Subject: Arm for tending our lathes

We rent lathe cells to small machine shops, look after the cells ourselves and pay for every repair. We want a six-axis collaborative arm on a floor pedestal. It should have two three-jaw grippers, so that one visit to the chuck takes out the finished part and leaves a blank. We need 1,500 a year.

Blanks are sawn steel, 76 mm across, 120 mm long and 4.3 kg, and are turned to no less than 70 mm. The arm must carry 20 kg, grippers included, at 1,750 mm reach. It must place a blank within 0.2 mm every time and feel it touch the chuck's stop. Base and shoulder should reach 100°/s and the wrist 180°/s. Base and tool flange must turn 300° each way.

There is 500 mm square of floor for the pedestal, which we may drill. The shoulder should sit 800 to 1,050 mm up. Our tail lift takes 180 kg for the whole machine. Coolant and chips fly all day, so IP65. Our cabinet gives 48 V, 750 W on average and 30 A for short peaks.

The tool face is ISO 9409-1-80-6-M8, with an eight-pin M8 outlet. The arm must also fit plates in older cells: six M10 on a 210 mm circle and two opposite 8 mm pins on 220 mm, midway between bolts.

Setters walk in several times a shift. A scanner stops the cell, and the arm must then hold its load, also without power. We would like to work beside it without the scanner.

One fitter with hand tools should change a circuit board in 15 minutes and a joint in two hours.

We can pay €24,000 each, without the cabinet. We understand that you turn, mill, weld and assemble in house, and buy from foundries, forges, moulders, extruders, sheet-metal, rubber, gear, coating and electronics firms.

---

**What 20 kg at 1,750 mm does to each joint**

The load alone puts 20 × 9.81 × 1.75 = 343 Nm on the shoulder. I estimate as much again from the arm's own weight, so about 685 Nm stretched out level. At the elbow the load gives 20 × 9.81 × 0.888 = 174 Nm, and about 280 Nm with forearm and wrist. At the first wrist axis, 20 kg at the tool face hangs 222 mm away: 44 Nm, plus the wrist's weight and the load's overhang.

The hand weighs about 4 kg and two blanks 8.6 kg, so daily work uses 12.6 kg of the 20.

**Dividing the reach**

Shoulder, elbow and first wrist axis are parallel. The reach is 862 + 728.7 + 159.3 = 1,750 mm, from the shoulder axis to the last wrist axis.

Six equal joints would be cheapest to make, but the loads differ tenfold. The large gear set weighs 4.8 kg against 2.6 kg for the medium one. In the elbow it would add 2.2 × 9.81 × 0.862 = 19 Nm to the shoulder, already the tightest joint. Six different joints would cost too much to tool and stock. I take one layout in three sizes: two large, one medium and three small.

**Gears without play**

Planetary gears are cheaper. One arcminute of play at 1.75 m is 0.5 mm, though, and the blank must land within 0.2 mm. I choose catalogue strain wave gears with their own crossed roller bearings. They also leave the middle of the joint open. An encoder on the motor shaft and a second one on the output let the controller correct the gear's wind-up.

With the toothed ring as output, the ratios are 121, 101 and 101. At 80% efficiency the motors give:

- large: 8 × 121 × 0.8 = 774 Nm, rated 770
- medium: 4 × 101 × 0.8 = 323 Nm, rated 320
- small: 0.8 × 101 × 0.8 = 65 Nm, rated 64

The large gear's repeated peak is 800 Nm. That leaves 115 Nm for acceleration at full load and reach, so the arm starts gently there.

Spring-closed brakes sit on the motor shafts. The large one holds 10 × 121 = 1,210 Nm, 1.8 times the load. Two separate stop lines can each close every brake without a processor.

**A joint that comes apart for repair**

Gear, motor, brake and encoders form one unit, which slides into the housing from the output side and is screwed from the rear. Building each piece straight into the housing would save little and would tie a repair to the whole link. The drive board lies last, under a cover with six screws.

Links meet at V flanges held by a two-piece clamp with two screws. A bolted flange would need a whole ring of screws, with room behind each for a key. On the large size, 700 Nm tries to open the coupling with 2 × 700 / 0.075 = 18.7 kN. Two M6 at 10 kN each press it shut with about 58 kN, at a 20° flank and friction of 0.15. Friction on the faces then carries about 640 Nm of torque, less than the shoulder's load, so two dowels back it up. They stand 135° apart, so a link fits one way only.

**Six turning joints and one cable**

Leading every motor's wires to the cabinet would put 18 phase wires, plus brakes and encoders, through the base. With a board in each joint, only two power wires and one signal cable run on from board to board.

They pass through a tube in each joint's centre. The larger power plug, 16 × 8.4 mm, sets the 19 mm bore of the large liner. Clamps at both ends grip the wires, and slack between them takes up the twist, so none reaches a plug. A hose outside the arm would limit the turning and catch chips.

**Castings, tube and turned rings**

A year needs 3,000 large, 1,500 medium and 4,500 small housings. Each is a hollow T whose branch is narrower at its mouth than behind it, so a straight steel core couldn't leave. Milling the large one would start from a 23 kg block. I have them gravity die cast in A356 on sand cores, heat treated, and machined at seats, flanges and holes.

The upper arm is cast too, with walls of about 7 mm. Stress at its root is only about 5 MPa; stiffness counts. At full load it lets the tool sink about 0.8 mm, a sag that repeats and is taught into the positions.

The forearm is straight and round, so it is drawn 6061 tube, 110 × 3 mm, bonded onto a cast elbow bend and a turned flange. Clamp halves, output flanges and tool pieces are turned. Covers are moulded in PC-ABS and sealed by soft foam gaskets.

**A pedestal that can't stand free**

At the brief's limits, 180 kg and 16 kg of work on a 500 mm base resist 196 × 9.81 × 0.25 = 481 Nm, less than the arm's 685. So the pedestal is anchored by four M16, and its floor plate needs only 420 mm.

The column is 250 mm square tube with 8 mm walls. It moves the tool about 0.05 mm under full load; a 150 mm tube would move it five times as far. A separate plate on top carries the required bolt pattern. The foot, a casting, brings it to the arm.

**Two grippers on one wrist**

One gripper faces forward and one sideways, so turning the wrist exchanges part and blank. I set the side gripper's axis 25 mm behind the tool face. At 52 mm its load would hang closer to the wrist, but its plate would pass the second wrist housing with 154.3 − 54 − 52 − 47 = 1.3 mm and could shear a finger. At 25 mm the gap is 28.3 mm, and open fingers take half a millimetre of it. The price is small: about 6 kg of gripper and blank, 27 mm further out, add 6 × 9.81 × 0.027 = 1.6 Nm at the wrist. The plate ends flat under the bracket, whose edge stands back 0.25 mm, so the gripper seats on its plate alone.

Both grippers are bought, electric and fed from the M8 outlet, one moving at a time. Each closes with 2,000 N. At a wet friction of 0.1 that holds 200 N along the blank, against 42 N of weight and an estimated three times that in a stop. Toothed steel pads add to it. A six-axis force sensor behind the tool flange feels the chuck's stop.

**Putting it together**

Drives are built and slid into their housings first. The arm then grows from the foot outward, with the cable led on at each coupling. The tool end stays open until its board is plugged in. A rubber band is stretched over each clamp once it is closed. Covers and hand come last.

To change a board, the fitter opens one cover, frees the rear cable clamp, its two posts and one screw, and pulls the plugs. To change a joint, he opens the clamps on both sides and draws the cable out, since its plugs pass the bore.

**Check against the brief**

The pull test and the costing asked for below hold up the release of the model that follows.

- 20 kg at 1,750 mm: met for short holds only. Shut in, I expect the large motor to keep up about 630 Nm (2π × 0.0375² × 0.046 m³ × 16 kPa × 121 × 0.8), less than 685. Holding full load level without end is missed. The controller must therefore close the shoulder's brake at every stand of more than 10 s, so that the motor cools; this rule isn't in the model yet. For the gear's life the controller also keeps the mean torque while turning below 586 Nm. The first wrist joint sets a limit too: of its 64 Nm about 10 carry the wrist itself, so 20 kg may be centred up to 54 / 196 = 0.275 m from its axis, about 70 mm ahead of the tool face.
- Blanks 76 mm, parts down to 70 mm: met; the jaws cover about 64 to 88 mm. Question to the buyer: may the pads' hardened teeth mark a turned part? If not, its gripper needs smooth pads, and their hold must be worked out.
- Placing within 0.2 mm: to be tested.
- Feeling the stop: to be tested. Hand and blanks use 124 N of the sensor's 200 N and, with the side blank centred 241 mm off the axis, about 16 of its 20 Nm; a full 20 kg uses nearly all of the 200 N, and passes the sensor's 20 Nm range if centred more than 100 mm away.
- Speed: geared for 120°/s at base and shoulder, 150°/s at the elbow and 210°/s at the wrist. Missed for lifting full load at full reach: 685 Nm × 1.75 rad/s / 0.8 is 1,500 W, and the supply's peak is 1,440 W. Question to the buyer: may such lifts run slower?
- Turning 300° each way: met at the base, 360°. The tool flange's joint turns as far, but missed in some poses: with the hand folded toward the first wrist joint, the side gripper strikes it, and in the pose drawn its blank strikes the forearm. Question to the buyer: may the controller bar full turns there?
- Floor space: met, 420 mm square. Shoulder height: met, 936 mm.
- Mass: met by estimate, 64 + 91 + 4 = 159 kg; to be weighed.
- 48 V: met, motors and brakes are wound for it. 750 W on average and 30 A peaks: not shown. The controller must cap both, and the draw over a whole tending cycle has to be worked out.
- IP65: to be tested. Coolant can also crack PC-ABS, so screwed-down covers must first be soaked in the kind your lathes use; if they crack, they need another plastic.
- Tool face, outlet and foot pattern: met, with six M8 on 80 mm round a 50 mm recess, an eight-pin M8 socket, and in the foot six M10 holes on 210 mm and a hole and a slot for the pins on 220 mm.
- Holding after a stop or without power: met on brake torque, 1,210, 505 and 121 Nm against 685, 280 and 64. The grip's 200 N is only 1.6 times a stop's 126 N; a pull test on a wet blank must show twice, 252 N. Unless the pads' teeth make up the difference, that takes a gripper of 2,520 N.
- Working beside it without the scanner: missed. The gap at the side gripper leaves room for a finger, 28 mm, but not for a hand. Contact and grip forces, also on a hand in that gap, must be checked before the scanner goes; until then it must stay.
- Repair times: to be tested. Threading the cable is the slow step of a joint change. Before a clamp is opened, slings must carry the arm beyond it, or that falls. A dead joint can leave the arm too high for a prop, so the fitter's kit has a folding workshop crane, pumped by hand and rated for 250 kg, against 68 kg of arm and hand. Setting it counts in the two hours, and whether it gets close and high enough in a cell belongs to the test. Changing a joint with hand tools alone is missed. Question to the buyer: may the fitter bring this crane?
- €24,000: not costed. Suppliers' prices and our own hours must be added up before release. One joint layout in three sizes, catalogue gears, cast housings and the plain forearm tube serve it.

design.py (build123d, millimetres) builds the pieces and their assembly, and ends with product, the parts list, where each made piece names the folder of its shop programs. Part 1 of 4:

FILE: design.py
"""Six-axis collaborative arm (20 kg, 1750 mm) on a pedestal, with two three-jaw grippers for tending a lathe."""

import math
from dataclasses import dataclass
from functools import cache

from build123d import *


# Axes
SHOULDER_HEIGHT = 236.3
UPPER_ARM_LENGTH = 862
FOREARM_LENGTH = 728.7
WRIST_1_OFFSET = 201
WRIST_2_OFFSET = 159.3
WRIST_3_OFFSET = 154.3
WRIST_BRANCH = 72

BASE_TURN = 0
UPPER_ARM_LEAN = 16
FOREARM_DIP = 39
WRIST_TILT = 20
WRIST_SWING = 87
TOOL_TURN = 85
FOOT_TURN = 45

# Fits, on the radius
BEARING_GRIP = 0.006
BEARING_PLAY = 0.015
SLIP = 0.02
PILOT_PLAY = 0.06
GLUE_LINE = 0.06
LEAD_IN = 0.5
EDGE_BREAK = 0.5  # on cut edges that a hand meets
KEY_PLAY = 0.03  # on each flat

# Wires and plugs; a plug's sizes are those of the mated pair
STOUT_WIRE, HEAVY_WIRE, LIGHT_WIRE = 3.8, 3.2, 2.2  # 10, 12 and 16 AWG
SIGNAL_WIRE, THIN_WIRE = 2.6, 1.2  # four cores of 26 AWG; a single core or a flat cable
SENSOR_WIRE = 2  # the force sensor's sheathed lead
WIRE_BEND, WIRE_GAP = 3.2, 0.3  # radius in diameters; room between wires
XT60, XT30, XT30_LYING = (16, 8.4, 30), (10.2, 5.2, 17), (10.2, 5.2, 20)
LCC50, MR60, MR30 = (22, 10, 32), (20.5, 8, 30), (12, 5.2, 17)
PLUG_PINS = {XT60: (2, 7.2, 2.7), XT30: (2, 5, 1.8), XT30_LYING: (2, 5, 1.9),
             LCC50: (3, 7, 4), MR60: (3, 6.5, 4), MR30: (3, 3.5, 1.8)}  # number, pitch, hole
LYING_PLUGS, PIN_INSET = (XT60, XT30_LYING, LCC50, MR60), 2  # these have their pins near their back
BESIDE = 15  # from a bus plug that lies to its signal plug
SIGNAL_PLUG, BRAKE_PLUG, SIGNAL_PLUG_H = (11, 4.5), (6, 4.5), 8

# Threads: pitch, clearance hole, head diameter, key
THREADS = {2: (0.4, 2.4, 3.8, 1.5), 2.5: (0.45, 2.9, 4.5, 2), 3: (0.5, 3.4, 5.5, 2.5), 4: (0.7, 4.5, 7, 3), 5: (0.8, 5.5, 8.5, 4),
           6: (1, 6.6, 10, 5), 8: (1.25, 9, 13, 6), 10: (1.5, 11, 16, 8), 12: (1.75, 13.5, 18, 10)}

# The three sizes of joint. A joint's z runs from its output face to its cover, and its branch points along x.
JOINT_SIZES = dict(
    name=("Large", "Medium", "Small"),
    radius=(94, 78, 54),
    branch_z=(120, 102, WRIST_2_OFFSET - WRIST_BRANCH),
    branch_x=(116, 102, WRIST_BRANCH),
    overhang=(98, 81, 59),  # from the branch's axis to the cover
    blend=(18, 14, 10),
    cover_h=(7, 7, 6),
    cover_rim=(17, 16, 12),
    cover_bevel=(11, 10, 8),
    cover_screw=(4, 4, 3),
    cover_screws=(6, 6, 6),  # close enough to keep the gasket squeezed between them
    cover_bolt_r=(84, 69, 46.5),
    band_t=(2, 1.5, 1.5),
    clamp_w=(20, 18, 14),
    wall=(6, 5, 4),
    end_wall=(11, 9, 5),  # leads the arm's moment from a V flange into the shell
    rib_t=(10, 8, 5),  # carries the drive
    rim_r=(78, 65, 42.5),  # V flange
    rim_t=(4, 3.5, 3),
    neck_r=(72, 60.5, 39),
    pilot_r=(68.5, 58.5, 36),
    throat_r=(52, 40, 25),  # cable way through a coupling
    dowel=(8, 6, 4),
    dowel_l=(20, 16, 10),  # stands out by its diameter
    clamp_screw=(6, 5, 4),
    clamp_screw_l=(20, 16, 16),
    clamp_bolt_r=(85.5, 71, 47.5),
    clamp_seat=(7, 6, 7),
    clamp_slot=(12, 12, 8),  # for the screw's head
    flange_t=(26, 22, 17),  # output flange
    gear=(40, 32, 20),  # catalogue size of the hat-type strain wave gear
    ratio=(120, 100, 100),  # with the ring as the output, the joint gets one more
    pitch_r=(51, 40.5, 25.5),
    ring_r=(67.5, 55, 35),  # circular spline
    ring_h=(22, 17, 10),
    ring_bolt_r=(61, 50, 31),
    race_r=(70, 58, 36.5),  # crossed roller bearing
    race_h=(28, 22, 16),
    roller=(6.4, 5.2, 4),
    outer_r=(85, 71, 45),
    lip_r=(70, 57.5, 37.5),  # under the output seal
    lip_w=(12, 10, 8),
    lip_seat_r=(87.5, 72.5, 47.5),
    outer_bolt_r=(79, 66, 42),
    hat_t=(4, 3, 3),  # flexspline's flange
    gear_screw=(6, 5, 3),
    flange_screw_l=(60, 40, 30),
    drive_screw_l=(35, 30, 20),
    unit_screw=(4, 3, 2.5),  # holds the drive together and clocks it in the rib
    unit_screw_l=(20, 20, 16),
    cord=(1.5, 1.5, 1),  # O-rings of the gear
    carrier_r=(66, 59, 37),
    carrier_t=(8, 7, 5),
    stator_r=(57.5, 51, 31),
    stator_h=(60, 40, 29),
    winding_h=(7, 5, 4),  # end turns
    trough_h=(0, 0, 2),  # in the bearing shield, for the end turns
    air_gap_r=(38, 37.5, 20.5),
    rotor_dish=(0, 10, 0),  # depth of the hollow in each face of the rotor
    bearing=(6809, 6807, 6805),
    seat_r=(22.5, 17.5, 12.5),
    bearing_r=(29, 23.5, 18.5),
    hub_r=(24, 19, 14),  # under wave generator and rotor
    hub_press=(0.03, 0.025, 0.02),  # on the radius
    land_r=(26, 21, 16),  # under the lip seal
    seal_r=(34, 27.5, 21),
    shaft_bore_r=(17.5, 13, 9.5),
    tube_r=(14, 11, 9),  # cable tube
    tube_bore_r=(10, 8, 6.5),  # the plugs pass through it
    tube_seat_r=(12.5, 10, 8.5),
    nose_r=(12.5, 10, 8),  # the tube's threaded end
    key_l=(14, 10, 9),  # straight sides of the flange's slot for the tube's two flats
    tube_nut=(30, 24, 19),  # across flats
    tube_bearing=(6705, 6704, 6703),
    tube_bearing_r=(16, 13.5, 11.5),
    brake_r=(50, 41, 29.5),
    brake_h=(20, 18, 14),
    brake_screw_l=(25, 25, 20),
    plate_screw=((4, 45), (4, 45), (3, 40)),
    plate_hole=(4.5, 4.5, 3.6),
    wire=(HEAVY_WIRE, HEAVY_WIRE, LIGHT_WIRE),  # of the bus in the branch
    tube_wire=(HEAVY_WIRE, LIGHT_WIRE, LIGHT_WIRE),
    motor_wire=(STOUT_WIRE, HEAVY_WIRE, LIGHT_WIRE),
    branch_plugs=((50, 40), (40, 30), (23, 30.5)),  # radii of power plug and signal plug; all pins lie outside the encoder's ring
    tube_plugs=((46, 52), (45, 36), (30.5, 23)),
    side_r=(77, 66, 47.2),  # where the bus passes down beside the drive
    lead_r=(53.5, 47, 26.5),  # where the leads leave the winding
    motor_plug=(LCC50, MR60, MR30),
    motor_plug_r=(55.5, 49.5, 33.5),
    notch_r=(50.5, 45.5, 29.4),  # where the motor's leads leave the encoder plate
    notch_w=(24, 24, 16),
    bridge_r=(37, 35, 23.5),
    pad=((14, 70), (8, 40), (8, 28)),  # under the bridge
    rated=(770, 320, 64),  # N m
    peak=(800, 433, 107),  # N m
    speed=(120, 150, 210),  # degrees a second
)

# Common to all joints
V_ANGLE = 20
PILOT_H = 2.5
CLAMP_GAP = 2
GEAR_SCREWS, FLANGE_SCREWS = 12, 16
COUPLING_CORD, CRUSH_CHAMFER = 1, 1.4  # an O-ring in a triangular groove
GEAR_SCREW_ANGLE, UNIT_SCREW_ANGLE = 15, 90
DOWEL_ANGLE = 112.5  # to each side, so a pair of dowels fits one way only
PIN_PLAY, SLOT_TRAVEL = 0.03, 0.8  # across and along the radial slot that takes a pin
NECK_FILLET = 1
GEAR_PILOT_H, GEAR_PILOT_W, GEAR_PILOT_PLAY = 1.5, 3, 0.01  # centres the motor on the gear
BEARING_W, TUBE_BEARING_W = 7, 4
SPRING_ROOM = 1
SNAP_T, SNAP_W, SNAP_GROOVE_W, SNAP_GROOVE_H = 1.5, 2.3, 1.6, 0.7
HUB_TEETH = 12
NUT_T, TUBE_PITCH, TUBE_THREAD_Z = 3.5, 1, 5
KEY_H = 2.5  # the tube's flats lie this deep in the flange
LINER_T = 0.5
SLIDE_W, SLIDE_T = 5, 1.5
STRETCH = 0.4  # of a band on its clamp
BEAD_W, BEAD_H = 1.5, 1  # two beads keep a band on its clamp
FOAM_Z, FOAM_T, FOAM_SLOT, FOAM_GRIP = 10, 8, 4, 1.2
STUD = 6  # of a standoff
SHIELD_PILOT = 2
LEAD_NOTCH, THIN_NOTCH, BOARD_NOTCH = 12, 8, 6  # open to the rim, so leads are laid in with their plugs on
SLOTS, POLES = 18, 16
ROTOR_HUB_T, ROTOR_RIM_T = 4, 7  # the rim is the magnets and the iron behind them
ENCODER_ROOM, ENCODER_H, ENCODER_WEB, PLATE_T = 7, 5, 2.4, 4
READER = (8, 20, 14)  # depth, width, screw spacing
BOARD_T, THERMAL_PAD_T = 1.6, 1
STANDOFF_ANGLE, PLATE_SCREW_ANGLE, BRAKE_SCREW_ANGLE = 90, 70, 0
PLUG_ANGLES = dict(branch=0, motor_encoder=45, output_encoder=120, brake=148, tube=180, motor=270)
THIN_LEADS = ("motor_encoder", "output_encoder", "brake")
LOOP_OUT, LOOP_ASIDE = 12.5, 10  # first corner of the motor's service loop, beyond the carrier
LOOP_SWING = 45  # in a wrist, that loop is turned aside to pass a boss of the cover
COVER_WALL, COVER_FIELD, COVER_SEAT = 2.5, 0.6, 3
SPRUE_Y, SPRUE_R, SPRUE_DRAFT = 12, 1.4, 1  # its stub stays inside the cover, away from the wires
GASKET_T, GASKET_GAP, GASKET_W = 2, 1.3, 3.2  # soft closed-cell sponge, ASTM D1056 2C1
BOSS_H = 15  # for the cover's screws
BACK_RIB_L, BACK_RIB_W, BACK_RIB_H = 50, 3, 1  # on the large housing, opposite the branch

# Cable clamp, at each end of a joint's tube: a yoke on two standoffs, a slit grommet and a screwed bar
YOKE_Z, YOKE_T = 5, 5
YOKE_TOP = YOKE_Z + YOKE_T
YOKE_W, YOKE_BACK, YOKE_ARM, YOKE_ROOT = 26, 8, 8, (3, 8.5)
FLANGE_POST_R = 21.5
JAW_GAP, JAW_WIDTH, BAR_SCREWS = 5.6, 13, 19.5
GROMMET_SQUEEZE, GROMMET_COLLAR = 0.4, 1  # on each side; a fifth of the rubber beside a wire


class Size:
    """One column of JOINT_SIZES, and the stations along the axis that follow from it."""

    def __init__(self, column):
        vars(self).update({name: row[column] for name, row in JOINT_SIZES.items()})
        self.root_t = self.rim_t + (self.rim_r - self.neck_r) * math.tan(math.radians(V_ANGLE))
        self.neck_z = self.clamp_w / 2 + 0.5
        self.clamp_r = self.radius - self.band_t
        self.clamp_slot_r = self.clamp_bolt_r + (self.clamp_slot - THREADS[self.clamp_screw][2] - 1) / 2
        self.band_r = self.clamp_r - STRETCH
        self.rebate_r = self.clamp_r - SLIDE_T
        self.rebate_z = self.neck_z + SLIDE_W
        self.end_wall_z = self.neck_z + self.end_wall
        self.foam_r = self.throat_r + 2
        self.lip_z = self.neck_z + 1.5 + self.lip_w
        self.spring_z = self.flange_t - BEARING_W - SPRING_ROOM
        self.end_z = self.branch_z + self.overhang
        self.cover_ceiling = self.cover_h - COVER_WALL - COVER_FIELD / 2
        self.race_z = self.flange_t + self.ring_h + 1
        self.roller_z = self.race_z + self.race_h / 2
        self.hat_z = self.race_z + self.race_h
        self.carrier_z = self.hat_z + self.hat_t
        self.rib_z = self.carrier_z + self.carrier_t
        self.stator_z = self.rib_z + 1
        self.stack_z = self.stator_z + self.winding_h
        self.stack_h = self.stator_h - 2 * self.winding_h
        self.shield_z = self.stator_z + self.stator_h + 1 + SHIELD_PILOT - self.trough_h
        self.trough = (self.air_gap_r - 0.5, self.stator_r - 1.5)
        self.brake_z = self.shield_z + BEARING_W
        self.hub_z = self.brake_z + SNAP_GROOVE_W
        self.disc_z = self.brake_z + self.brake_h - 4
        self.plate_z = self.brake_z + self.brake_h + ENCODER_ROOM
        self.plate_top = self.plate_z + PLATE_T
        self.motor_ring_z = self.plate_z - 1 - ENCODER_H
        self.output_ring_z = self.plate_top + 1
        self.snap_zs = (self.brake_z, self.motor_ring_z + ENCODER_WEB)
        self.board_z = self.plate_top + ENCODER_ROOM
        self.board_top = self.board_z + BOARD_T
        self.pad_z = self.board_z - THERMAL_PAD_T
        self.post_r = (self.stator_r + self.carrier_r) / 2
        self.brake_bolt_r = self.brake_r - 3.5
        self.encoder_r = self.seat_r + 5.5
        self.reader_r = self.encoder_r + 0.4 + READER[0] / 2
        self.flat_r = self.seat_r - 1.4
        self.thin_r = self.carrier_r - 1.5
        self.plug_r = self.thin_r - 2 * WIRE_BEND * THIN_WIRE
        self.key_r = self.nose_r + 0.1
        self.key_z = self.spring_z - KEY_H
        self.ring_seal_r = self.pitch_r + 1.5 + self.cord / 2
        self.hat_seal_r = self.race_r + 1.5 + self.cord / 2
        self.coupling_seal_r = self.pilot_r + COUPLING_CORD / 2


LARGE, MEDIUM, SMALL = SIZES = [Size(k) for k in range(3)]

# Pedestal
PEDESTAL_H = 700
COLUMN_W, COLUMN_CORNER = 250, 20
COLUMN_WALL = 8
TOP_PLATE_W, PLATE_THICK, PLATE_CORNER = 280, 25, 3
ADAPTER_T = PLATE_THICK
ADAPTER_BOLTS, ADAPTER_SEAT_D = 200, 20  # their square and their counterbores
SEAT_FROM, SEAT_TO, SEAT_Z = 82, 124, ADAPTER_T - 1  # milled flat under the foot
FLOOR_PLATE_W, FLOOR_PLATE_T, FLOOR_CORNER = 420, 20, 20
ANCHORS, ANCHOR_D = 350, 18  # square, for M16 anchors
PLATE_BORE = 120
COLUMN_H = PEDESTAL_H - SEAT_Z - PLATE_THICK - FLOOR_PLATE_T

# Foot: six M10 on 210, and a hole and a slot for two 8 mm pins
FOOT_R, FOOT_BOLT_R, FOOT_PIN_R, FOOT_FLANGE_T, FOOT_CONE_H = 122.5, 105, 110, 14, 96
FOOT_H = SHOULDER_HEIGHT - LARGE.branch_z
FOOT_SEAT_Z, FOOT_SEAT_D = 13, 20
FOOT_SLOT_TRAVEL = 2
WIDE_POCKET, POCKET_R, BOLT_POCKET_W = 104, 94.5, 24
FOOT_ROOM_R, FOOT_WALL = 87, 7
FOOT_RECESS_FROM, FOOT_RECESS_TO = 12, 33  # degrees, under the ribs between the pockets
LIGHT_SEAT_R, LIGHT_STRIP_T, LIGHT_LIP = 88, 2, 2
LIGHT_H = FOOT_H - LARGE.neck_z - FOOT_CONE_H
LIGHT_LEAD_Z, LIGHT_LEAD_HOLE = FOOT_CONE_H + 4, 5
WIRE_SEAL_D, WIRE_SEAL_L = 5.8, 7
SOCKET_Z, SOCKET_SEAT_R, SOCKET_SEAT_D = 45, 92, 28
FOOT_LOOP_X, FOOT_LOOP_Z, FOOT_LOOP_BEND = (-70, 40), (5, 65), 15  # the bus's service loop: it reaches the socket with the base joint lifted off

# Upper arm
ARM_L = UPPER_ARM_LENGTH - LARGE.branch_x - MEDIUM.branch_x
ARM_ROOT_R, ARM_TIP_R, ARM_COLLAR_H, ARM_FLARE_H = 79, 68, 20, 36
ARM_WALL = 7
GUIDE_STATIONS = (145, 489)
GUIDE_L, GUIDE_W, GUIDE_H, GUIDE_CORNER, GUIDE_BOLTS = 102, 36, 6, 13, 72
PAD_MARGIN, PAD_H = 4, 1
TIE_SLOTS, TIE_W, TIE_H = 36, 6, 2

# Elbow bend and forearm
FOREARM_R = 55
FOREARM_WALL = 3
SPIGOT_R, SPIGOT_L, SPIGOT_WALL = FOREARM_R - FOREARM_WALL, 36, 6
TUBE_GLUE_LINE = 0.12  # in the tube's bore as drawn
TUBE_SCREW_ANGLE = 180  # one screw clocks and locks each bonded end
SEAM_RING_W = 5
BEND_X = 100
BEND_Z = LARGE.branch_x + LARGE.branch_z - MEDIUM.branch_z - (WRIST_1_OFFSET - WRIST_2_OFFSET)
BEND_RADII = (MEDIUM.radius, 75, 70.5, 65, 60, 57, FOREARM_R + 1)
BEND_START = MEDIUM.neck_z + MEDIUM.wall
FOREARM_L = FOREARM_LENGTH - BEND_X - SMALL.branch_x
COLLAR_Z = SMALL.rebate_z + 3
TUBE_L = FOREARM_L - COLLAR_Z

# Tool end; the face is ISO 9409-1-80-6-M8
TOOL_L = WRIST_3_OFFSET - SMALL.branch_z
TOOL_BODY_R, TOOL_BODY_L = 53, 52
TOOL_FACE_R, TOOL_BOLT_R, TOOL_RECESS_R, TOOL_RECESS_H = 50, 40, 25, 6
TOOL_ROOM_R, TOOL_THROAT_R, TOOL_BOARD_R = 37, 26.5, 35  # the throat takes the last cable clamp
TOOL_POST_R, TOOL_POST_H, TOOL_POST_ANGLE = 31, 5, 60
TOOL_FLOOR_Z = SMALL.neck_z + SMALL.wall
TOOL_BOARD_Z = TOOL_FLOOR_Z + TOOL_POST_H
TOOL_POWER_R = 21
OUTLET_PLUG = (18, 4.5)
TOOL_PLUGS = dict(bus=(180, 19), sensor=(130, 28), socket=(250, 26))  # angle, radius
SENSOR_Z, SENSOR_R, SENSOR_H, SENSOR_RIM_T, SENSOR_BOLT_R, SENSOR_HUB_BOLT_R = 36, 47, 11, 4, 42, 19
SENSOR_PILOT_R, SENSOR_BOLT_ANGLE, SENSOR_DOWEL_TURN = 14, 40, 70
TOOL_FLANGE_Z = SENSOR_Z + SENSOR_H
TOOL_SOCKET_Z, TOOL_SOCKET_R, TOOL_SOCKET_SEAT_D = 30, 52, 12
TOOL_LOOP = 22  # across the service loops of the sensor's and the socket's leads

# Hand
BRACKET_T, BRACKET_R, BRACKET_X = 14, 56, 98
SIDE_T, SIDE_R, SIDE_DROP = 12, 47, 25  # the drop leaves a finger's room at wrist 2
SIDE_RELIEF = 0.25  # the bracket's edge stands back, so the side gripper seats on its plate alone
SIDE_SCREWS, SIDE_DOWELS = (-40, -14, 14, 40), (-22, 22)  # clear of the gripper's threads
CENTRING_DEPTH = 4
GRIPPER_R, GRIPPER_H, GRIPPER_BOLT_R, GRIPPER_DOWEL_R, GRIPPER_SEAT = 45, 58, 37, 31, 50
LID_FROM, LID_TO, LID_T, LID_ANGLE, LID_GAP = 36, 52, 1, 16, 6  # two small lids between each pair of jaws
RACK_FROM, RACK_TO = 34, 44
GRIP_FORCE = 2000  # N, the three jaws together
FRONT_CLOCK, SIDE_CLOCK = 90, 0
JAW_FROM, JAW_TO, JAW_TOP = 18, 61, 62
PINION_R, JAW_STROKE, JAW_RESERVE = 8, 6, 6  # the jaws open from the blank, and close past it on a part turned to 64
FINGER_W, FINGER_FROM, FINGER_TO, FINGER_FOOT, FINGER_H, FINGER_TIP = 22, 24, 70, 21, 71, 12
FINGER_SCREWS, FINGER_SEAT, FINGER_SLOT, FINGER_KEY = (31, 55), 12, 16.06, 2
BLANK_R, BLANK_L = 38, 120
GRIP_PAD_L, GRIP_PAD_W, GRIP_PAD_T, GRIP_PAD_SCREWS, GRIP_PAD_PITCH = 50, 20, 4, 28, 2
GRIP_TOOTH_H = 0.9
GRIP_SCREW_SEAT = 4.7  # behind the finger's face
FINGER_FACE, FINGER_BACK = BLANK_R + GRIP_PAD_T, BLANK_R + FINGER_TIP


@dataclass
class Holes:
    """A pattern of like holes. Each place lies at a mouth, with its z pointing out of the metal."""

    name: str
    places: list
    d: float
    depth: float
    kind: str = "drill"  # or tap, ream, slot
    through: bool = False
    counterbore: tuple = None
    countersink: float = 0
    fine: float = 0
    travel: float = SLOT_TRAVEL  # between a slot's centres, along the place's x

    @property
    def pitch(self):
        return self.fine or THREADS[self.d][0]

    @property
    def core(self):
        return round(self.d - self.pitch, 2)

    @property
    def core_depth(self):
        return self.depth + (0 if self.through else 3 * self.pitch)


@cache
def slot_room(travel, width, depth):
    """What a slot takes away below its mouth, with the lead-in."""
    with BuildPart() as room:
        with BuildSketch(Plane.XY.offset(-LEAD_IN)):
            SlotCenterToCenter(travel, width + 2 * LEAD_IN)
        extrude(amount=2 * LEAD_IN)
        chamfer(room.edges().group_by(Axis.Z)[0], LEAD_IN)
        extrude(room.faces().sort_by(Axis.Z)[0], depth - LEAD_IN)
    return room.part


def drill(patterns):
    """Cuts hole patterns in the part being built."""
    for holes in patterns:
        if holes.kind == "slot":
            room = slot_room(holes.travel, holes.d, holes.depth + 0.5 * holes.through)
            with Locations(*holes.places):
                add(room, mode=Mode.SUBTRACT)
            continue
        steps = [(holes.d, holes.depth + 0.5 * holes.through)]
        if holes.kind == "tap" and not holes.through:
            steps.append((holes.core, holes.core_depth))
        if holes.counterbore:
            steps.append(holes.counterbore)
        with Locations(*holes.places):
            for d, depth in steps:
                Cylinder(d / 2, depth, align=BELOW, mode=Mode.SUBTRACT)
        if holes.countersink:
            mouth = holes.countersink / 2 + 0.5
            with Locations(*[place * Pos(0, 0, 0.5) for place in holes.places]):
                Cone(1, mouth, mouth - 1, align=BELOW, mode=Mode.SUBTRACT)


ABOVE, BELOW = (Align.CENTER, Align.CENTER, Align.MIN), (Align.CENTER, Align.CENTER, Align.MAX)
FLIP = Rot(180, 0, 0)


def clearance(thread):
    return THREADS[thread][1]


def head_room(thread):
    return THREADS[thread][2] + 1


def bolt_circle(r, z, count, start=0, down=False):
    return [Rot(0, 0, start + 360 * k / count) * Pos(r, 0, z) * (FLIP if down else Pos()) for k in range(count)]


def spokes(r, z, count=1, start=0):
    """Places round a cylinder, each with its z pointing outward."""
    return [place * Rot(0, 90, 0) for place in bolt_circle(r, z, count, start)]


def dowel_pair(r, z, down=False):
    return [bolt_circle(r, z, 1, side * DOWEL_ANGLE, down)[0] for side in (1, -1)]


def chamfered(corners):
    """The points of a closed outline; a corner (r, z, c) is broken by c."""
    points = []
    for before, here, after in zip(corners[-1:] + corners, corners, corners[1:] + corners[:1]):
        if len(here) == 2:
            points.append(here)
            continue
        for other in (before, after):
            share = here[2] / math.dist(here[:2], other[:2])
            points.append((here[0] + (other[0] - here[0]) * share, here[1] + (other[1] - here[1]) * share))
    return points


def half_section(corners, plane=Plane.XZ):
    with BuildSketch(plane) as sketch:
        with BuildLine():
            Polyline(*chamfered(corners), close=True)
        make_face()
    return sketch.sketch


def sleeve(inner, outer, z0, z1, edge=0):
    return [(r, z, edge) if edge else (r, z) for r, z in ((inner, z0), (outer, z0), (outer, z1), (inner, z1))]


def facing_back(corners, z):
    """The same run of corners at the far end of a piece of length z."""
    return [(c[0], z - c[1], *c[2:]) for c in reversed(corners)]


def broken_shoulder(r, z, beyond, way=1):
    """The chamfer between a turned shoulder and a cast skin of radius r, run out beyond that skin."""
    return [(r - EDGE_BREAK, z), (r + beyond, z + way * (EDGE_BREAK + beyond))]


def turned(corners, patterns=()):
    with BuildPart() as piece:
        revolve(half_section(corners), Axis.Z)
        drill(patterns)
    return piece.part


# Couplings: two V flanges, one with a spigot and one with a socket, two dowels, an O-ring, a split clamp and a band.
# The spigot centres; the dowels only clock, so they run in radial slots.

def v_flange(s):
    return [(s.rim_r, 0, 0.3), (s.rim_r, s.rim_t), (s.neck_r, s.root_t)]


def spigot_end(s, bore_r):
    return [(bore_r, -PILOT_H, 1), (s.pilot_r - PILOT_PLAY, -PILOT_H, LEAD_IN), (s.pilot_r - PILOT_PLAY, 0), *v_flange(s), (s.neck_r, s.neck_z)]


def socket_end(s, bore_r):
    return [(bore_r, PILOT_H + 0.5, LEAD_IN), (s.pilot_r, PILOT_H + 0.5), (s.pilot_r, 0, CRUSH_CHAMFER), *v_flange(s)]


def tube_end(s):
    return [*socket_end(s, s.throat_r), (s.neck_r, s.neck_z), (s.clamp_r, s.neck_z, LEAD_IN), (s.clamp_r, s.rebate_z)]


def neck_corner(part, s, frame=Pos()):
    """The edge between a V flange's neck and the wall behind it."""
    centre = (frame * Pos(0, 0, s.neck_z)).position
    return [edge for edge in part.edges().filter_by(GeomType.CIRCLE) if abs(edge.radius - s.neck_r) < 0.01 and (edge.arc_center - centre).length < 0.01]


def dowel_slots(s, frame=Pos()):
    return Holes("dowel slots", [frame * p for p in dowel_pair(s.ring_bolt_r, -PILOT_H, down=True)], s.dowel + PIN_PLAY, s.dowel, "slot")


def socket_dowels(s, frame=Pos()):
    return Holes("dowel holes", [frame * p for p in dowel_pair(s.ring_bolt_r, PILOT_H + 0.5, down=True)], s.dowel, s.dowel_l - s.dowel, "ream",
                 countersink=s.dowel + 2 * LEAD_IN)


def clamp_outline(s):
    slope, half = math.tan(math.radians(V_ANGLE)), s.clamp_w / 2
    flank = [(s.rim_r + 0.5, s.rim_t - 0.5 * slope), (s.neck_r + 0.5, s.root_t - 0.5 * slope), (s.neck_r + 0.5, half, LEAD_IN),
             (s.clamp_r - BEAD_H, half, 0.3), (s.clamp_r - BEAD_H, half - BEAD_W), (s.clamp_r, half - BEAD_W, 0.3)]
    return flank + facing_back(flank, 0)


def clamp_holes(s):
    mouth = lambda side: [Pos(side * s.clamp_bolt_r, CLAMP_GAP / 2, 0) * Rot(90, 0, 0)]
    return [Holes("screw hole", mouth(1), clearance(s.clamp_screw), s.clamp_seat - CLAMP_GAP / 2, through=True),
            Holes("screw thread", mouth(-1), s.clamp_screw, s.clamp_screw_l - s.clamp_seat + 1.5, "tap")]


@cache
def make_clamp_half(s):
    with BuildPart() as half:
        revolve(half_section(clamp_outline(s)), Axis.Z, 180)
        split(bisect_by=Plane.ZX.offset(CLAMP_GAP / 2))
        with BuildSketch(Plane.ZX.offset(s.clamp_seat)):
            with Locations((0, s.clamp_slot_r + 10)):
                SlotCenterToCenter(20, s.clamp_slot, rotation=90)
        extrude(amount=s.radius, mode=Mode.SUBTRACT)
        drill(clamp_holes(s))
    return half.part


def band_outline(s):
    half, top, bead_r = s.clamp_w / 2, s.rebate_z - 0.5, s.band_r - BEAD_H
    flank = half - BEAD_W + 0.2
    return [(bead_r, -half), (s.radius, -half), (s.radius, top), (s.band_r, top), (s.band_r, half), (bead_r, half), (bead_r, flank), (s.band_r, flank),
            (s.band_r, -flank), (bead_r, -flank)]


@cache
def make_band(s):
    return turned(band_outline(s))


def slide_ring_outline(s):
    return sleeve(s.rebate_r + PILOT_PLAY, s.clamp_r, s.neck_z, s.rebate_z, 0.3)


@cache
def make_slide_ring(s):
    return turned(slide_ring_outline(s))


# Housing and cover

def branch_face(s):
    return Location(Plane((s.branch_x, 0, s.branch_z), (0, 0, 1), (1, 0, 0)))


def drive_seat_outline(s):
    """The bore that centres the drive, and the rib that it is screwed to."""
    top = s.rib_z + s.rib_t
    return [(s.outer_r, s.neck_z), (s.outer_r + s.wall - 0.5, s.neck_z), (s.outer_r + s.wall - 0.5, top),
            (s.carrier_r + 1, top, LEAD_IN), (s.carrier_r + 1, s.rib_z, LEAD_IN), (s.outer_r, s.rib_z)]


@cache
def housing_skin(s, longer=0):
    """Barrel and branch with the blend between them."""
    with BuildPart() as skin:
        with Locations(Pos(0, 0, s.branch_z) * Rot(0, 0, 180)):
            Cylinder(s.radius, 4 * s.radius)
        with Locations(Pos(s.radius, 0, s.branch_z) * Rot(0, 90, 0)):
            Cylinder(s.radius - 1, 2 * s.radius)
        fillet(skin.edges().filter_by(GeomType.BSPLINE), s.blend)
        with Locations((s.branch_x - s.neck_z + longer / 2, 0, s.neck_z - longer)):
            Box(3 * s.radius, 3 * s.radius, s.end_z - s.neck_z + 2 * longer, align=(Align.MAX, Align.CENTER, Align.MIN), mode=Mode.INTERSECT)
        if s is LARGE:
            with BuildSketch(Plane.XY.offset(s.end_z + longer)):
                with Locations((BACK_RIB_W / 2 - BACK_RIB_H - s.radius, 0)):
                    Circle(BACK_RIB_W / 2)
            extrude(amount=-BACK_RIB_L - longer)
    return skin.part


@cache
def housing_room(s, longer=0):
    """The hollow of barrel and branch, less the drive's seat and the cover's bosses."""
    with BuildPart() as room:
        with Locations(Pos(0, 0, s.branch_z) * Rot(0, 90, 0)):
            Cylinder(s.radius - s.wall - 1, s.branch_x - s.end_wall_z, align=ABOVE)
        fillet(room.edges().sort_by(Axis.X)[-1], 3)
        with Locations(Pos(0, 0, s.rib_z + 1) * Rot(0, 0, 180)):
            Cylinder(s.radius - s.wall, s.end_z + longer - s.rib_z - 1, align=ABOVE)
        with Locations((0, 0, s.neck_z - longer)):
            Cylinder(s.outer_r + 1, s.rib_z - s.neck_z + longer + 2, align=ABOVE)
        revolve(half_section(drive_seat_outline(s)), Axis.Z, mode=Mode.SUBTRACT)
        with BuildSketch(Plane.XY.offset(s.end_z + longer)):
            with PolarLocations(s.cover_bolt_r + 5, s.cover_screws, 180 / s.cover_screws):
                SlotCenterToCenter(10, 2 * s.cover_screw + 3)
        extrude(amount=-BOSS_H - longer, mode=Mode.SUBTRACT)
    return room.part


def branch_outline(s):
    return [(s.throat_r, FOAM_Z), (s.foam_r, FOAM_Z), *spigot_end(s, s.foam_r)]


def seal_seat_outline(s):
    return [(s.lip_seat_r + LEAD_IN, s.neck_z), (s.lip_seat_r, s.neck_z + 2 * LEAD_IN), (s.lip_seat_r, s.lip_z), (s.outer_r, s.lip_z, LEAD_IN)]


def cover_bolts(s, z):
    return bolt_circle(s.cover_bolt_r, z, s.cover_screws, 180 / s.cover_screws)


def drive_bolts(s, z, down=False):
    return bolt_circle(s.outer_bolt_r, z, GEAR_SCREWS, GEAR_SCREW_ANGLE, down)


def housing_holes(s):
    """The clocking holes lie under two of the cover's bosses, so they are drilled from the output side."""
    top = s.rib_z + s.rib_t
    return [Holes("cover threads", cover_bolts(s, s.end_z), s.cover_screw, 9, "tap"),
            Holes("drive screw holes", drive_bolts(s, top), clearance(s.gear_screw), s.rib_t, through=True),
            Holes("clocking holes", bolt_circle(s.outer_bolt_r, s.rib_z, 2, UNIT_SCREW_ANGLE, down=True), head_room(s.unit_screw) - 0.5, s.rib_t, through=True),
            dowel_slots(s, branch_face(s) * FLIP)]


@cache
def make_housing(s):
    skin, room, coupling = housing_skin(s), housing_room(s), turned([*branch_outline(s), (s.neck_r, s.end_wall_z), (s.throat_r, s.end_wall_z)])
    with BuildPart() as housing:
        add(skin)
        with Locations(branch_face(s) * FLIP):
            add(coupling)
            Cylinder(s.throat_r, s.end_wall_z + 1, align=ABOVE, mode=Mode.SUBTRACT)
            Cylinder(s.foam_r, FOAM_Z, align=ABOVE, mode=Mode.SUBTRACT)
        fillet(neck_corner(housing, s, branch_face(s) * FLIP), NECK_FILLET)
        add(room, mode=Mode.SUBTRACT)
        revolve(half_section(sleeve(s.rebate_r, s.radius + 5, 0, s.rebate_z)), Axis.Z, mode=Mode.SUBTRACT)
        revolve(half_section([(0, s.neck_z), *seal_seat_outline(s), (s.outer_r, s.race_z), (0, s.race_z)]), Axis.Z, mode=Mode.SUBTRACT)
        drill(housing_holes(s))
    return housing.part


def cover_top(s):
    """The cover's outer face, from its rim to its middle."""
    field_r = s.radius - s.cover_rim
    return [(s.radius, GASKET_GAP), (s.radius - 0.1, COVER_SEAT + 0.5), (s.radius - s.cover_bevel, s.cover_h), (field_r, s.cover_h),
            (field_r - COVER_FIELD, s.cover_h - COVER_FIELD), (0, s.cover_h - COVER_FIELD)]


def screw_pockets(s, r, z):
    """Open toward the cover's rim."""
    with BuildSketch(Plane.XY.offset(z)) as pockets:
        with PolarLocations(s.cover_bolt_r + s.cover_rim / 2, s.cover_screws, 180 / s.cover_screws):
            SlotCenterToCenter(s.cover_rim, 2 * r)
    return pockets.sketch


@cache
def cover_room(s):
    ceiling = s.cover_ceiling
    with BuildPart() as room:
        revolve(half_section([(0, GASKET_GAP), (s.radius - GASKET_W - 0.2, GASKET_GAP), (s.radius - s.cover_bevel + 1, ceiling), (0, ceiling)]), Axis.Z)
        extrude(screw_pockets(s, s.cover_screw + 2.3, ceiling), GASKET_GAP - ceiling, taper=20, mode=Mode.SUBTRACT)
    return room.part


def cover_sprue(s, length):
    with BuildPart() as sprue:
        with Locations((0, SPRUE_Y, s.cover_ceiling)):
            Cone(SPRUE_R - length * math.tan(math.radians(SPRUE_DRAFT)), SPRUE_R, length, align=BELOW)
    return sprue.part


@cache
def make_cover(s):
    room, stub, well_r = cover_room(s), cover_sprue(s, s.cover_ceiling), s.cover_screw + 0.5
    with BuildPart() as cover:
        revolve(half_section([*cover_top(s), (0, GASKET_GAP)]), Axis.Z)
        add(room, mode=Mode.SUBTRACT)
        add(stub)
        extrude(screw_pockets(s, well_r, s.cover_h), COVER_SEAT - s.cover_h, taper=3, mode=Mode.SUBTRACT)
        with Locations(*cover_bolts(s, 0)):
            Cone(well_r, well_r + 0.4, GASKET_GAP, align=ABOVE)
            Cylinder(clearance(s.cover_screw) / 2, s.cover_h, align=ABOVE, mode=Mode.SUBTRACT)
    return cover.part


def gasket_outline(s):
    return sleeve(s.radius - GASKET_W, s.radius, 0, GASKET_T)


@cache
def make_cover_gasket(s):
    return turned(gasket_outline(s))


def wire_span(d):
    """Between the two power wires, which have the signal cable between them."""
    return d + SIGNAL_WIRE + 2 * WIRE_GAP


@cache
def make_cable_guide(s):
    """A slit foam disc that is slipped over the threaded wires and holds them in the middle of the branch."""
    with BuildPart() as guide:
        with BuildSketch():
            Circle(s.foam_r + FOAM_GRIP)
            SlotCenterPoint((0, s.foam_r), (0, -wire_span(s.wire) / 2), FOAM_SLOT, mode=Mode.SUBTRACT)
        extrude(amount=FOAM_T)
    return guide.part


# Cable clamps. A clamp's z points away from the tube, from the face that its standoffs stand on.

FLANGE_POSTS = bolt_circle(FLANGE_POST_R, 0, 2, 90)


def board_posts(s):
    """The rear clamp stands on two of the board's three posts."""
    return bolt_circle(s.post_r, 0, 3, STANDOFF_ANGLE)[::2]


def bar_bolts(behind=0):
    return [Pos(-JAW_GAP / 2 - behind, side * BAR_SCREWS / 2, YOKE_Z + YOKE_T / 2) * Rot(0, -90, 0) for side in (1, -1)]


def yoke_outline(posts):
    with BuildSketch() as outline:
        with Locations((-JAW_GAP / 2, 0)):
            Rectangle(JAW_GAP / 2 + YOKE_BACK, YOKE_W, align=(Align.MIN, Align.CENTER))
        for post, side in zip(posts, (1, -1)):
            root = Vector(YOKE_ROOT[0], side * YOKE_ROOT[1])
            SlotCenterPoint((root + post.position) / 2, post.position, YOKE_ARM)
        Rectangle(JAW_GAP, JAW_WIDTH, mode=Mode.SUBTRACT)
    return outline.sketch


def yoke_holes(posts):
    return [Holes("screw holes", [post * Pos(0, 0, YOKE_TOP) for post in posts], clearance(3), YOKE_T, through=True), Holes("bar threads", bar_bolts(), 2.5, 6, "tap")]


def yoke(posts):
    with BuildPart() as plate:
        extrude(Plane.XY.offset(YOKE_Z) * yoke_outline(posts), YOKE_T)
        drill(yoke_holes(posts))
    return plate.part


@cache
def make_rear_yoke(s):
    return yoke(board_posts(s))


@cache
def make_front_yoke():
    return yoke(FLANGE_POSTS)


def yoke_bar_holes():
    return [Holes("screw holes", bar_bolts(YOKE_T), clearance(2.5), YOKE_T, through=True)]


@cache
def make_yoke_bar():
    with BuildPart() as bar:
        with Locations((-(JAW_GAP + YOKE_T) / 2, 0, YOKE_Z)):
            Box(YOKE_T, YOKE_W, YOKE_T, align=ABOVE)
        drill(yoke_bar_holes())
    return bar.part


@cache
def make_grommet(d):
    """Slit from one end, so it goes over wires that have their plugs on. The bar squeezes it onto them."""
    with BuildPart() as grommet:
        for z, height, margin in ((YOKE_Z, YOKE_T, 0), (YOKE_TOP, GROMMET_COLLAR, GROMMET_COLLAR)):
            with BuildSketch(Plane.XY.offset(z)):
                RectangleRounded(JAW_GAP + 2 * (GROMMET_SQUEEZE + margin), JAW_WIDTH + 2 * margin, 1 + margin)
                Circle(SIGNAL_WIRE / 2, mode=Mode.SUBTRACT)
                with GridLocations(0, wire_span(d), 1, 2):
                    Circle(d / 2, mode=Mode.SUBTRACT)
                with Locations((0, -wire_span(d) / 2)):
                    Rectangle(1, JAW_WIDTH, align=(Align.CENTER, Align.MIN), mode=Mode.SUBTRACT)
            extrude(amount=height)
    return grommet.part


@cache
def make_tube_liner(s):
    """It covers both rims of the tube. Its flared end lies between the tube's nose and the front yoke."""
    bore, outside, nose, end = s.tube_bore_r - LINER_T, s.tube_bore_r - PILOT_PLAY, PILOT_H - NUT_T, s.board_top + YOKE_Z - 2
    return turned([(bore, nose - LINER_T, 0.3), (s.nose_r, nose - LINER_T), (s.nose_r, nose), (outside, nose), (outside, end), (bore, end)])


# Drive: the pieces that are made

def flange_bolts(s, z):
    return bolt_circle(s.ring_bolt_r, z, FLANGE_SCREWS, 180 / FLANGE_SCREWS, down=True)


def output_flange_outline(s):
    return [*socket_end(s, s.nose_r), (s.neck_r, s.neck_z), (s.lip_r, s.neck_z + 1), (s.lip_r, s.flange_t + 2, 0.8),
            (s.ring_r + SLIP, s.flange_t + 2, LEAD_IN), (s.ring_r + SLIP, s.flange_t),
            (s.bearing_r + BEARING_PLAY, s.flange_t, LEAD_IN), (s.bearing_r + BEARING_PLAY, s.spring_z), (s.nose_r, s.spring_z)]


def flange_seat_z(s):
    return PILOT_H + s.gear_screw + 1


def output_flange_holes(s):
    mouth = PILOT_H + 0.5
    return [Holes("screw holes", flange_bolts(s, mouth), clearance(s.gear_screw), s.flange_t - mouth,
                  through=True, counterbore=(head_room(s.gear_screw), flange_seat_z(s) - mouth)), socket_dowels(s),
            Holes("standoff threads", [Pos(0, 0, mouth) * FLIP * post for post in FLANGE_POSTS], 3, STUD + 1, "tap"),
            Holes("slot for the tube's flats", [Pos(0, 0, s.spring_z)], 2 * (s.key_r + KEY_PLAY), KEY_H, "slot", travel=s.key_l)]


@cache
def make_output_flange(s):
    return turned(output_flange_outline(s), output_flange_holes(s))


def cable_tube_outline(s):
    """Keyed and screwed to the output flange in front, and borne by the encoder plate under its ring."""
    nose, seat, ring = s.nose_r - SLIP, s.tube_seat_r + BEARING_GRIP, s.tube_seat_r - 0.5 - SLIP
    front, end = PILOT_H - NUT_T, s.board_top + 1
    return [(s.tube_bore_r, front, 0.3), (nose, front, 0.8), (nose, s.key_z), (s.tube_r, s.key_z), (s.tube_r, s.plate_z), (seat, s.plate_z),
            (seat, s.plate_top), (ring, s.output_ring_z), (ring, end, LEAD_IN), (s.tube_bore_r, end, LEAD_IN)]


@cache
def make_cable_tube(s):
    with BuildPart() as tube:
        revolve(half_section(cable_tube_outline(s)), Axis.Z)
        with Locations(*bolt_circle(s.key_r, s.key_z, 2, 90)):  # two flats drive the encoder's ring, and hold the tube while its nut is tightened
            Box(s.tube_r, 2 * s.tube_r, KEY_H + 0.5, align=(Align.MIN, Align.CENTER, Align.MIN), mode=Mode.SUBTRACT)
    return tube.part


def rotor_shaft_outline(s):
    seat, hub, tail = s.seat_r + BEARING_GRIP, s.hub_r + s.hub_press, s.seat_r - SLIP
    front, cam, end = s.flange_t - BEARING_W, s.flange_t + s.ring_h, s.motor_ring_z + ENCODER_H
    return [(s.shaft_bore_r, front, LEAD_IN), (seat, front, LEAD_IN), (seat, s.flange_t), (hub, s.flange_t, LEAD_IN), (hub, cam), (s.land_r, cam, 1),
            (s.land_r, s.stack_z, 0.3), (hub, s.stack_z), (hub, s.shield_z, LEAD_IN), (seat, s.shield_z), (seat, s.brake_z), (tail, s.brake_z),
            (tail, end, 0.3), (s.shaft_bore_r, end, LEAD_IN)]


@cache
def make_rotor_shaft(s):
    with BuildPart() as shaft:
        revolve(half_section(rotor_shaft_outline(s)), Axis.Z)
        for z in s.snap_zs:
            revolve(half_section(sleeve(s.seat_r - SNAP_GROOVE_H, s.hub_r, z, z + SNAP_GROOVE_W)), Axis.Z, mode=Mode.SUBTRACT)
        with Locations((0, s.flat_r, s.hub_z)):  # the flat that drives the brake's hub and the encoder's ring
            Box(2 * s.seat_r, 5, 2 * s.brake_h, align=(Align.CENTER, Align.MIN, Align.MIN), mode=Mode.SUBTRACT)
    return shaft.part


def motor_carrier_outline(s):
    pilot, face, rim = s.race_r + 0.5 - GEAR_PILOT_PLAY, s.carrier_z - GEAR_PILOT_H, s.outer_r - 0.2
    return [(s.seal_r, s.carrier_z, LEAD_IN), (pilot - GEAR_PILOT_W, s.carrier_z), (pilot - GEAR_PILOT_W, face, 0.3), (pilot, face, 0.3), (pilot, s.carrier_z),
            (rim, s.carrier_z, 0.3), (rim, s.rib_z, LEAD_IN), (s.carrier_r, s.rib_z),
            (s.carrier_r, s.shield_z, LEAD_IN), (s.stator_r, s.shield_z, LEAD_IN), (s.stator_r, s.stack_z), (s.stator_r - 1.5, s.stack_z),
            (s.stator_r - 1.5, s.rib_z), (s.seal_r - 2, s.rib_z), (s.seal_r - 2, s.rib_z - 1), (s.seal_r, s.rib_z - 1)]


def plate_bolts(s, z):
    return bolt_circle(s.post_r, z, 3, PLATE_SCREW_ANGLE)


def motor_carrier_holes(s):
    d, length = s.plate_screw
    return [Holes("plate threads", plate_bolts(s, s.shield_z), d, s.shield_z - s.plate_top + length + 1.5, "tap"),
            Holes("drive screw holes", drive_bolts(s, s.carrier_z, down=True), clearance(s.gear_screw), s.carrier_t, through=True),
            Holes("unit screw holes", bolt_circle(s.outer_bolt_r, s.carrier_z, 2, UNIT_SCREW_ANGLE, down=True), clearance(s.unit_screw), s.carrier_t, through=True)]


@cache
def make_motor_carrier(s):
    return turned(motor_carrier_outline(s), motor_carrier_holes(s))


def rim_notch(use, r, width):
    """From a round end about r outward."""
    with BuildSketch() as notch:
        with PolarLocations(r + 10, 1, PLUG_ANGLES[use]):
            SlotCenterToCenter(20, width)
    return notch.sketch


def bearing_shield_outline(s):
    """The brake's body shuts the rear bearing in, which so takes the gear's thrust both ways."""
    face, back, pilot, seat = s.shield_z - SHIELD_PILOT, s.brake_z - SHIELD_PILOT, s.stator_r - SLIP, s.bearing_r + BEARING_PLAY
    return [(s.bearing_r - 3, face, 0.3), (pilot, face, LEAD_IN), (pilot, s.shield_z), (s.carrier_r, s.shield_z, 0.3), (s.carrier_r, back, 0.3), (pilot, back),
            (pilot, s.brake_z, LEAD_IN), (seat, s.brake_z, LEAD_IN), (seat, s.shield_z), (s.bearing_r - 3, s.shield_z)]


def bearing_shield_holes(s):
    return [Holes("screw holes", plate_bolts(s, s.brake_z - SHIELD_PILOT), s.plate_hole, BEARING_W - SHIELD_PILOT, through=True),
            Holes("brake threads", bolt_circle(s.brake_bolt_r, s.brake_z, 3, BRAKE_SCREW_ANGLE), 3, BEARING_W + SHIELD_PILOT - s.trough_h, "tap", through=True)]


@cache
def make_bearing_shield(s):
    with BuildPart() as shield:
        revolve(half_section(bearing_shield_outline(s)), Axis.Z)
        if s.trough_h:
            face = s.shield_z - SHIELD_PILOT
            revolve(half_section(sleeve(*s.trough, face, face + s.trough_h)), Axis.Z, mode=Mode.SUBTRACT)
        extrude(rim_notch("motor", s.lead_r, LEAD_NOTCH), s.brake_z, mode=Mode.SUBTRACT)
        drill(bearing_shield_holes(s))
    return shield.part


def reader_places(s):
    """The motor's read head hangs under the encoder plate, and the output's stands on it."""
    return [*bolt_circle(s.reader_r, s.plate_z, 1, PLUG_ANGLES["motor_encoder"], down=True), *bolt_circle(s.reader_r, s.plate_top, 1, PLUG_ANGLES["output_encoder"])]

def encoder_plate_outline(s, top):
    foot, seat = s.brake_z - SHIELD_PILOT, s.tube_bearing_r + BEARING_GRIP
    return [(s.stator_r, foot, LEAD_IN), (s.carrier_r, foot, 0.3), (s.carrier_r, top), (seat + LEAD_IN, top), (seat + LEAD_IN, s.plate_top - 0.1),
            (seat, s.plate_top - 0.6), (seat, s.plate_z), (s.stator_r, s.plate_z)]


def encoder_plate_holes(s):
    threads = [place * Pos(0, side * READER[2] / 2, 0) for place in reader_places(s) for side in (-1, 1)]
    return [Holes("screw holes", plate_bolts(s, s.plate_top), s.plate_hole, s.plate_top - s.brake_z + SHIELD_PILOT, through=True),
            Holes("standoff threads", bolt_circle(s.post_r, s.plate_top, 3, STANDOFF_ANGLE), 3, STUD + 1, "tap"),
            Holes("read head threads", [Pos(p.position.X, p.position.Y, s.plate_top) for p in threads], 2, PLATE_T, "tap", through=True)]


@cache
def make_encoder_plate(s):
    """A cup over the brake. Its pedestal takes the bridge's heat, and its wall leads that by the carrier into the housing."""
    with BuildPart() as plate:
        revolve(half_section(encoder_plate_outline(s, s.plate_top)), Axis.Z)
        with Locations(*bolt_circle(s.bridge_r, s.plate_top, 1, PLUG_ANGLES["motor"])):
            Box(*s.pad, s.pad_z - s.plate_top, align=ABOVE)
        with BuildSketch():
            with PolarLocations(s.notch_r + 15, 1, PLUG_ANGLES["motor"]):
                RectangleRounded(30, s.notch_w, THIN_NOTCH / 2)
        extrude(amount=s.pad_z, mode=Mode.SUBTRACT)
        for use in ("motor_encoder", "brake"):
            extrude(rim_notch(use, s.stator_r + 2, THIN_NOTCH), s.pad_z, mode=Mode.SUBTRACT)
        drill(encoder_plate_holes(s))
    return plate.part


def power_plug(d):
    return XT60 if d == HEAVY_WIRE else XT30


def bus_port(s, use):
    """The wire, the power plug's radius, and where the signal plug stands along and beside that radius."""
    d, (power_r, signal_r) = (s.wire, s.branch_plugs) if use == "branch" else (s.tube_wire, s.tube_plugs)
    return d, power_r, (signal_r, BESIDE * (power_plug(d) in LYING_PLUGS))


def pin_radius(plug, r, outward=False):
    return r + (plug in LYING_PLUGS) * (plug[2] / 2 - PIN_INSET) * (-1 if outward else 1)


def round_board(r, bore_r, post_r, post_angle, sockets, notches=()):
    """sockets: the plug, the angle and the pins' radius of each that carries power, and the angle of its row of pins to that radius."""
    with BuildPart() as board:
        with BuildSketch():
            Circle(r)
            Circle(bore_r, mode=Mode.SUBTRACT)
            with PolarLocations(post_r, 3, post_angle):
                Circle(1.6, mode=Mode.SUBTRACT)
            for plug, angle, pin_r, row in sockets.values():
                count, pitch, hole = PLUG_PINS[plug]
                with PolarLocations(pin_r, 1, angle), Locations(Rot(0, 0, row)), GridLocations(pitch, 0, count, 1):
                    Circle(hole / 2, mode=Mode.SUBTRACT)
            for angle in notches:
                with PolarLocations(r, 1, angle):
                    Circle(BOARD_NOTCH / 2, mode=Mode.SUBTRACT)
        extrude(amount=BOARD_T)
    return board.part


def drive_board_sizes(s):
    sockets = {"motor": (s.motor_plug, PLUG_ANGLES["motor"], s.motor_plug_r, 0 if s.motor_plug in LYING_PLUGS else 90)}
    for use in ("branch", "tube"):
        d, r, _ = bus_port(s, use)
        sockets[use] = (power_plug(d), PLUG_ANGLES[use], pin_radius(power_plug(d), r, use == "branch"), 90)
    return s.carrier_r + 0.5, s.tube_seat_r + 0.5, s.post_r, STANDOFF_ANGLE, sockets, [PLUG_ANGLES[use] for use in THIN_LEADS]


@cache
def make_drive_board(s):
    return round_board(*drive_board_sizes(s))


# Drive: the units that are bought

def o_ring_groove(r, z, cord, way):
    """A face groove that squeezes its cord by a fifth."""
    return half_section(sleeve(r - 0.68 * cord, r + 0.68 * cord, z, z + way * 0.8 * cord))


@cache
def make_circular_spline(s):
    with BuildPart() as ring:
        revolve(half_section(sleeve(s.pitch_r + 0.05, s.ring_r, s.flange_t, s.flange_t + s.ring_h, LEAD_IN)), Axis.Z)
        revolve(o_ring_groove(s.ring_seal_r, s.flange_t, s.cord, 1), Axis.Z, mode=Mode.SUBTRACT)
        drill([Holes("screw holes", flange_bolts(s, s.flange_t), clearance(s.gear_screw), s.ring_h, through=True)])
    return ring.part


@cache
def make_flexspline(s):
    inside, teeth, web = s.pitch_r - 0.9, s.flange_t + s.ring_h, s.carrier_z - GEAR_PILOT_H - 0.5
    outline = [(inside, s.flange_t + 1), (s.pitch_r - 0.05, s.flange_t + 1), (s.pitch_r - 0.05, teeth), (inside + 0.5, teeth + 1), (inside + 0.5, web - 0.6),
               (s.race_r + 0.5, web - 0.6), (s.race_r + 0.5, s.hat_z), (s.outer_r - SLIP, s.hat_z), (s.outer_r - SLIP, s.carrier_z),
               (s.race_r + 0.5, s.carrier_z), (s.race_r + 0.5, web), (inside, web)]
    with BuildPart() as hat:
        revolve(half_section(outline), Axis.Z)
        revolve(o_ring_groove(s.hat_seal_r, s.carrier_z, s.cord, -1), Axis.Z, mode=Mode.SUBTRACT)
        drill([Holes("drive screw holes", drive_bolts(s, s.carrier_z), clearance(s.gear_screw), s.hat_t, through=True),
               Holes("unit screw holes", bolt_circle(s.outer_bolt_r, s.carrier_z, 2, UNIT_SCREW_ANGLE), clearance(s.unit_screw), s.hat_t, through=True)])
    return hat.part


@cache
def make_wave_generator(s):
    front, back, outside, ball = s.flange_t + 1.5, s.flange_t + s.ring_h, s.pitch_r - 0.95, round(s.pitch_r / 6)
    track = outside - 1 - ball / 2
    with BuildPart() as cam:
        revolve(half_section(sleeve(s.hub_r, track - 0.4 * ball, front, back, LEAD_IN)), Axis.Z)
        with Locations(*bolt_circle(track, (front + back) / 2, 23, 5)):
            Sphere(ball / 2, rotation=(0, 0, 90))
        revolve(half_section(sleeve(track + 0.4 * ball, outside, front, back)), Axis.Z)
    return cam.part


def raceway(s):
    half = s.roller / math.sqrt(2) + 0.05
    return half_section([(s.race_r - half, s.roller_z), (s.race_r, s.roller_z - half), (s.race_r + half, s.roller_z), (s.race_r, s.roller_z + half)])


def inner_race_holes(s):
    return [Holes("flange threads", flange_bolts(s, s.race_z - 1), s.gear_screw, s.race_h, "tap", through=True)]


@cache
def make_output_bearing_inner(s):
    with BuildPart() as ring:
        revolve(half_section(sleeve(s.pitch_r + 1.5, s.race_r - 0.6, s.race_z - 1, s.hat_z - 1)), Axis.Z)
        revolve(raceway(s), Axis.Z, mode=Mode.SUBTRACT)
        drill(inner_race_holes(s))
    return ring.part


def outer_race_holes(s):
    return [Holes("drive threads", drive_bolts(s, s.hat_z), s.gear_screw, s.race_h, "tap", through=True),
            Holes("unit threads", bolt_circle(s.outer_bolt_r, s.hat_z, 2, UNIT_SCREW_ANGLE), s.unit_screw, s.race_h, "tap", through=True)]


@cache
def make_output_bearing_outer(s):
    with BuildPart() as ring:
        revolve(half_section(sleeve(s.race_r + 0.6, s.outer_r - SLIP, s.race_z, s.hat_z)), Axis.Z)
        revolve(raceway(s), Axis.Z, mode=Mode.SUBTRACT)
        drill(outer_race_holes(s))
    return ring.part


@cache
def make_crossed_rollers(s):
    pairs = int(math.pi * s.race_r / (1.5 * s.roller))
    with BuildPart() as rollers:
        revolve(half_section(sleeve(s.race_r - 0.5, s.race_r + 0.5, s.roller_z - s.roller, s.roller_z + s.roller)), Axis.Z)
        for lean, start in ((45, 90 / pairs), (-45, 270 / pairs)):
            with Locations(*bolt_circle(s.race_r, s.roller_z, pairs, start)):
                Cylinder(s.roller / 2, s.roller - 0.4, rotation=(0, lean, 0))
    return rollers.part


def stator_slots(s):
    inner, outer = s.air_gap_r + 1, s.stator_r - 3
    with BuildSketch(Plane.XY.offset(s.stack_z)) as slots:
        with PolarLocations(0, SLOTS, 180 / SLOTS):
            Polygon((inner, -0.08 * inner), (outer, -0.11 * outer), (outer, 0.11 * outer), (inner, 0.08 * inner), align=None)
    return slots.sketch


@cache
def make_stator(s):
    with BuildPart() as stack:
        revolve(half_section(sleeve(s.air_gap_r, s.stator_r - GLUE_LINE, s.stack_z, s.stack_z + s.stack_h, LEAD_IN)), Axis.Z)
        extrude(stator_slots(s), s.stack_h, mode=Mode.SUBTRACT)
    return stack.part


@cache
def make_stator_winding(s):
    with BuildPart() as winding:
        extrude(stator_slots(s), s.stack_h)
        for z in (s.stator_z, s.stack_z + s.stack_h):
            revolve(half_section(sleeve(s.air_gap_r + 0.3, s.stator_r - 2, z, z + s.winding_h, LEAD_IN)), Axis.Z)
    return winding.part


@cache
def make_rotor(s):
    with BuildPart() as rotor:
        revolve(half_section(sleeve(s.hub_r, s.air_gap_r - 0.5, s.stack_z, s.stack_z + s.stack_h, LEAD_IN)), Axis.Z)
        if s.rotor_dish:
            for z, depth in ((s.stack_z, s.rotor_dish), (s.stack_z + s.stack_h, -s.rotor_dish)):
                revolve(half_section(sleeve(s.hub_r + ROTOR_HUB_T, s.air_gap_r - 0.5 - ROTOR_RIM_T, z, z + depth)), Axis.Z, mode=Mode.SUBTRACT)
        with Locations(*bolt_circle(s.air_gap_r - 0.5, s.stack_z, POLES)):
            Box(4, s.air_gap_r / 16, s.stack_h, align=ABOVE, mode=Mode.SUBTRACT)
    return rotor.part


def ball_track(inner, outer, width, play=0):
    middle, ball = (inner + outer) / 2, width / 4 + play
    return half_section(sleeve(middle - ball, middle + ball, width / 2 - ball, width / 2 + ball, width / 8))


@cache
def make_bearing_inner(inner, outer, width):
    with BuildPart() as ring:
        revolve(half_section(sleeve(inner, inner + 0.3 * (outer - inner), 0, width, 0.3)), Axis.Z)
        revolve(ball_track(inner, outer, width), Axis.Z)
    return ring.part


@cache
def make_bearing_outer(inner, outer, width):
    with BuildPart() as ring:
        revolve(half_section(sleeve(inner + 0.3 * (outer - inner) + 0.1, outer, 0, width, 0.3)), Axis.Z)
        revolve(ball_track(inner, outer, width, 0.03), Axis.Z, mode=Mode.SUBTRACT)
    return ring.part


@cache
def make_wave_spring(s):
    return turned(sleeve(s.bearing_r - 3, s.bearing_r - 0.5, s.spring_z, s.spring_z + SPRING_ROOM))


@cache
def make_snap_ring(s):
    bore = s.seat_r - SNAP_GROOVE_H
    with BuildPart() as ring:
        revolve(half_section(sleeve(bore, bore + SNAP_W, 0, SNAP_T)), Axis.Z, 345)
    return ring.part


def shaft_seal(shaft_r, bore_r, mouth, width):
    """Its lip and its open side lie at the mouth, toward the grease."""
    case, lip, way = bore_r + 0.15, shaft_r - 0.2, math.copysign(1, width)
    back = abs(width)
    section = [(case, 0), (case, back, LEAD_IN), (shaft_r + 0.6, back), (lip, 1.2), (lip, 0.6), (shaft_r + 1.4, 0.3), (shaft_r + 1.8, back - 1.4),
               (bore_r - 1.4, back - 1.4), (bore_r - 1.4, 0)]
    return turned([(r, mouth + way * z, *edge) for r, z, *edge in section])


@cache
def make_lip_seal(s):
    return shaft_seal(s.land_r, s.seal_r, s.carrier_z, s.carrier_t - 1)


@cache
def make_output_seal(s):
    return shaft_seal(s.lip_r, s.lip_seat_r, s.lip_z, -s.lip_w)
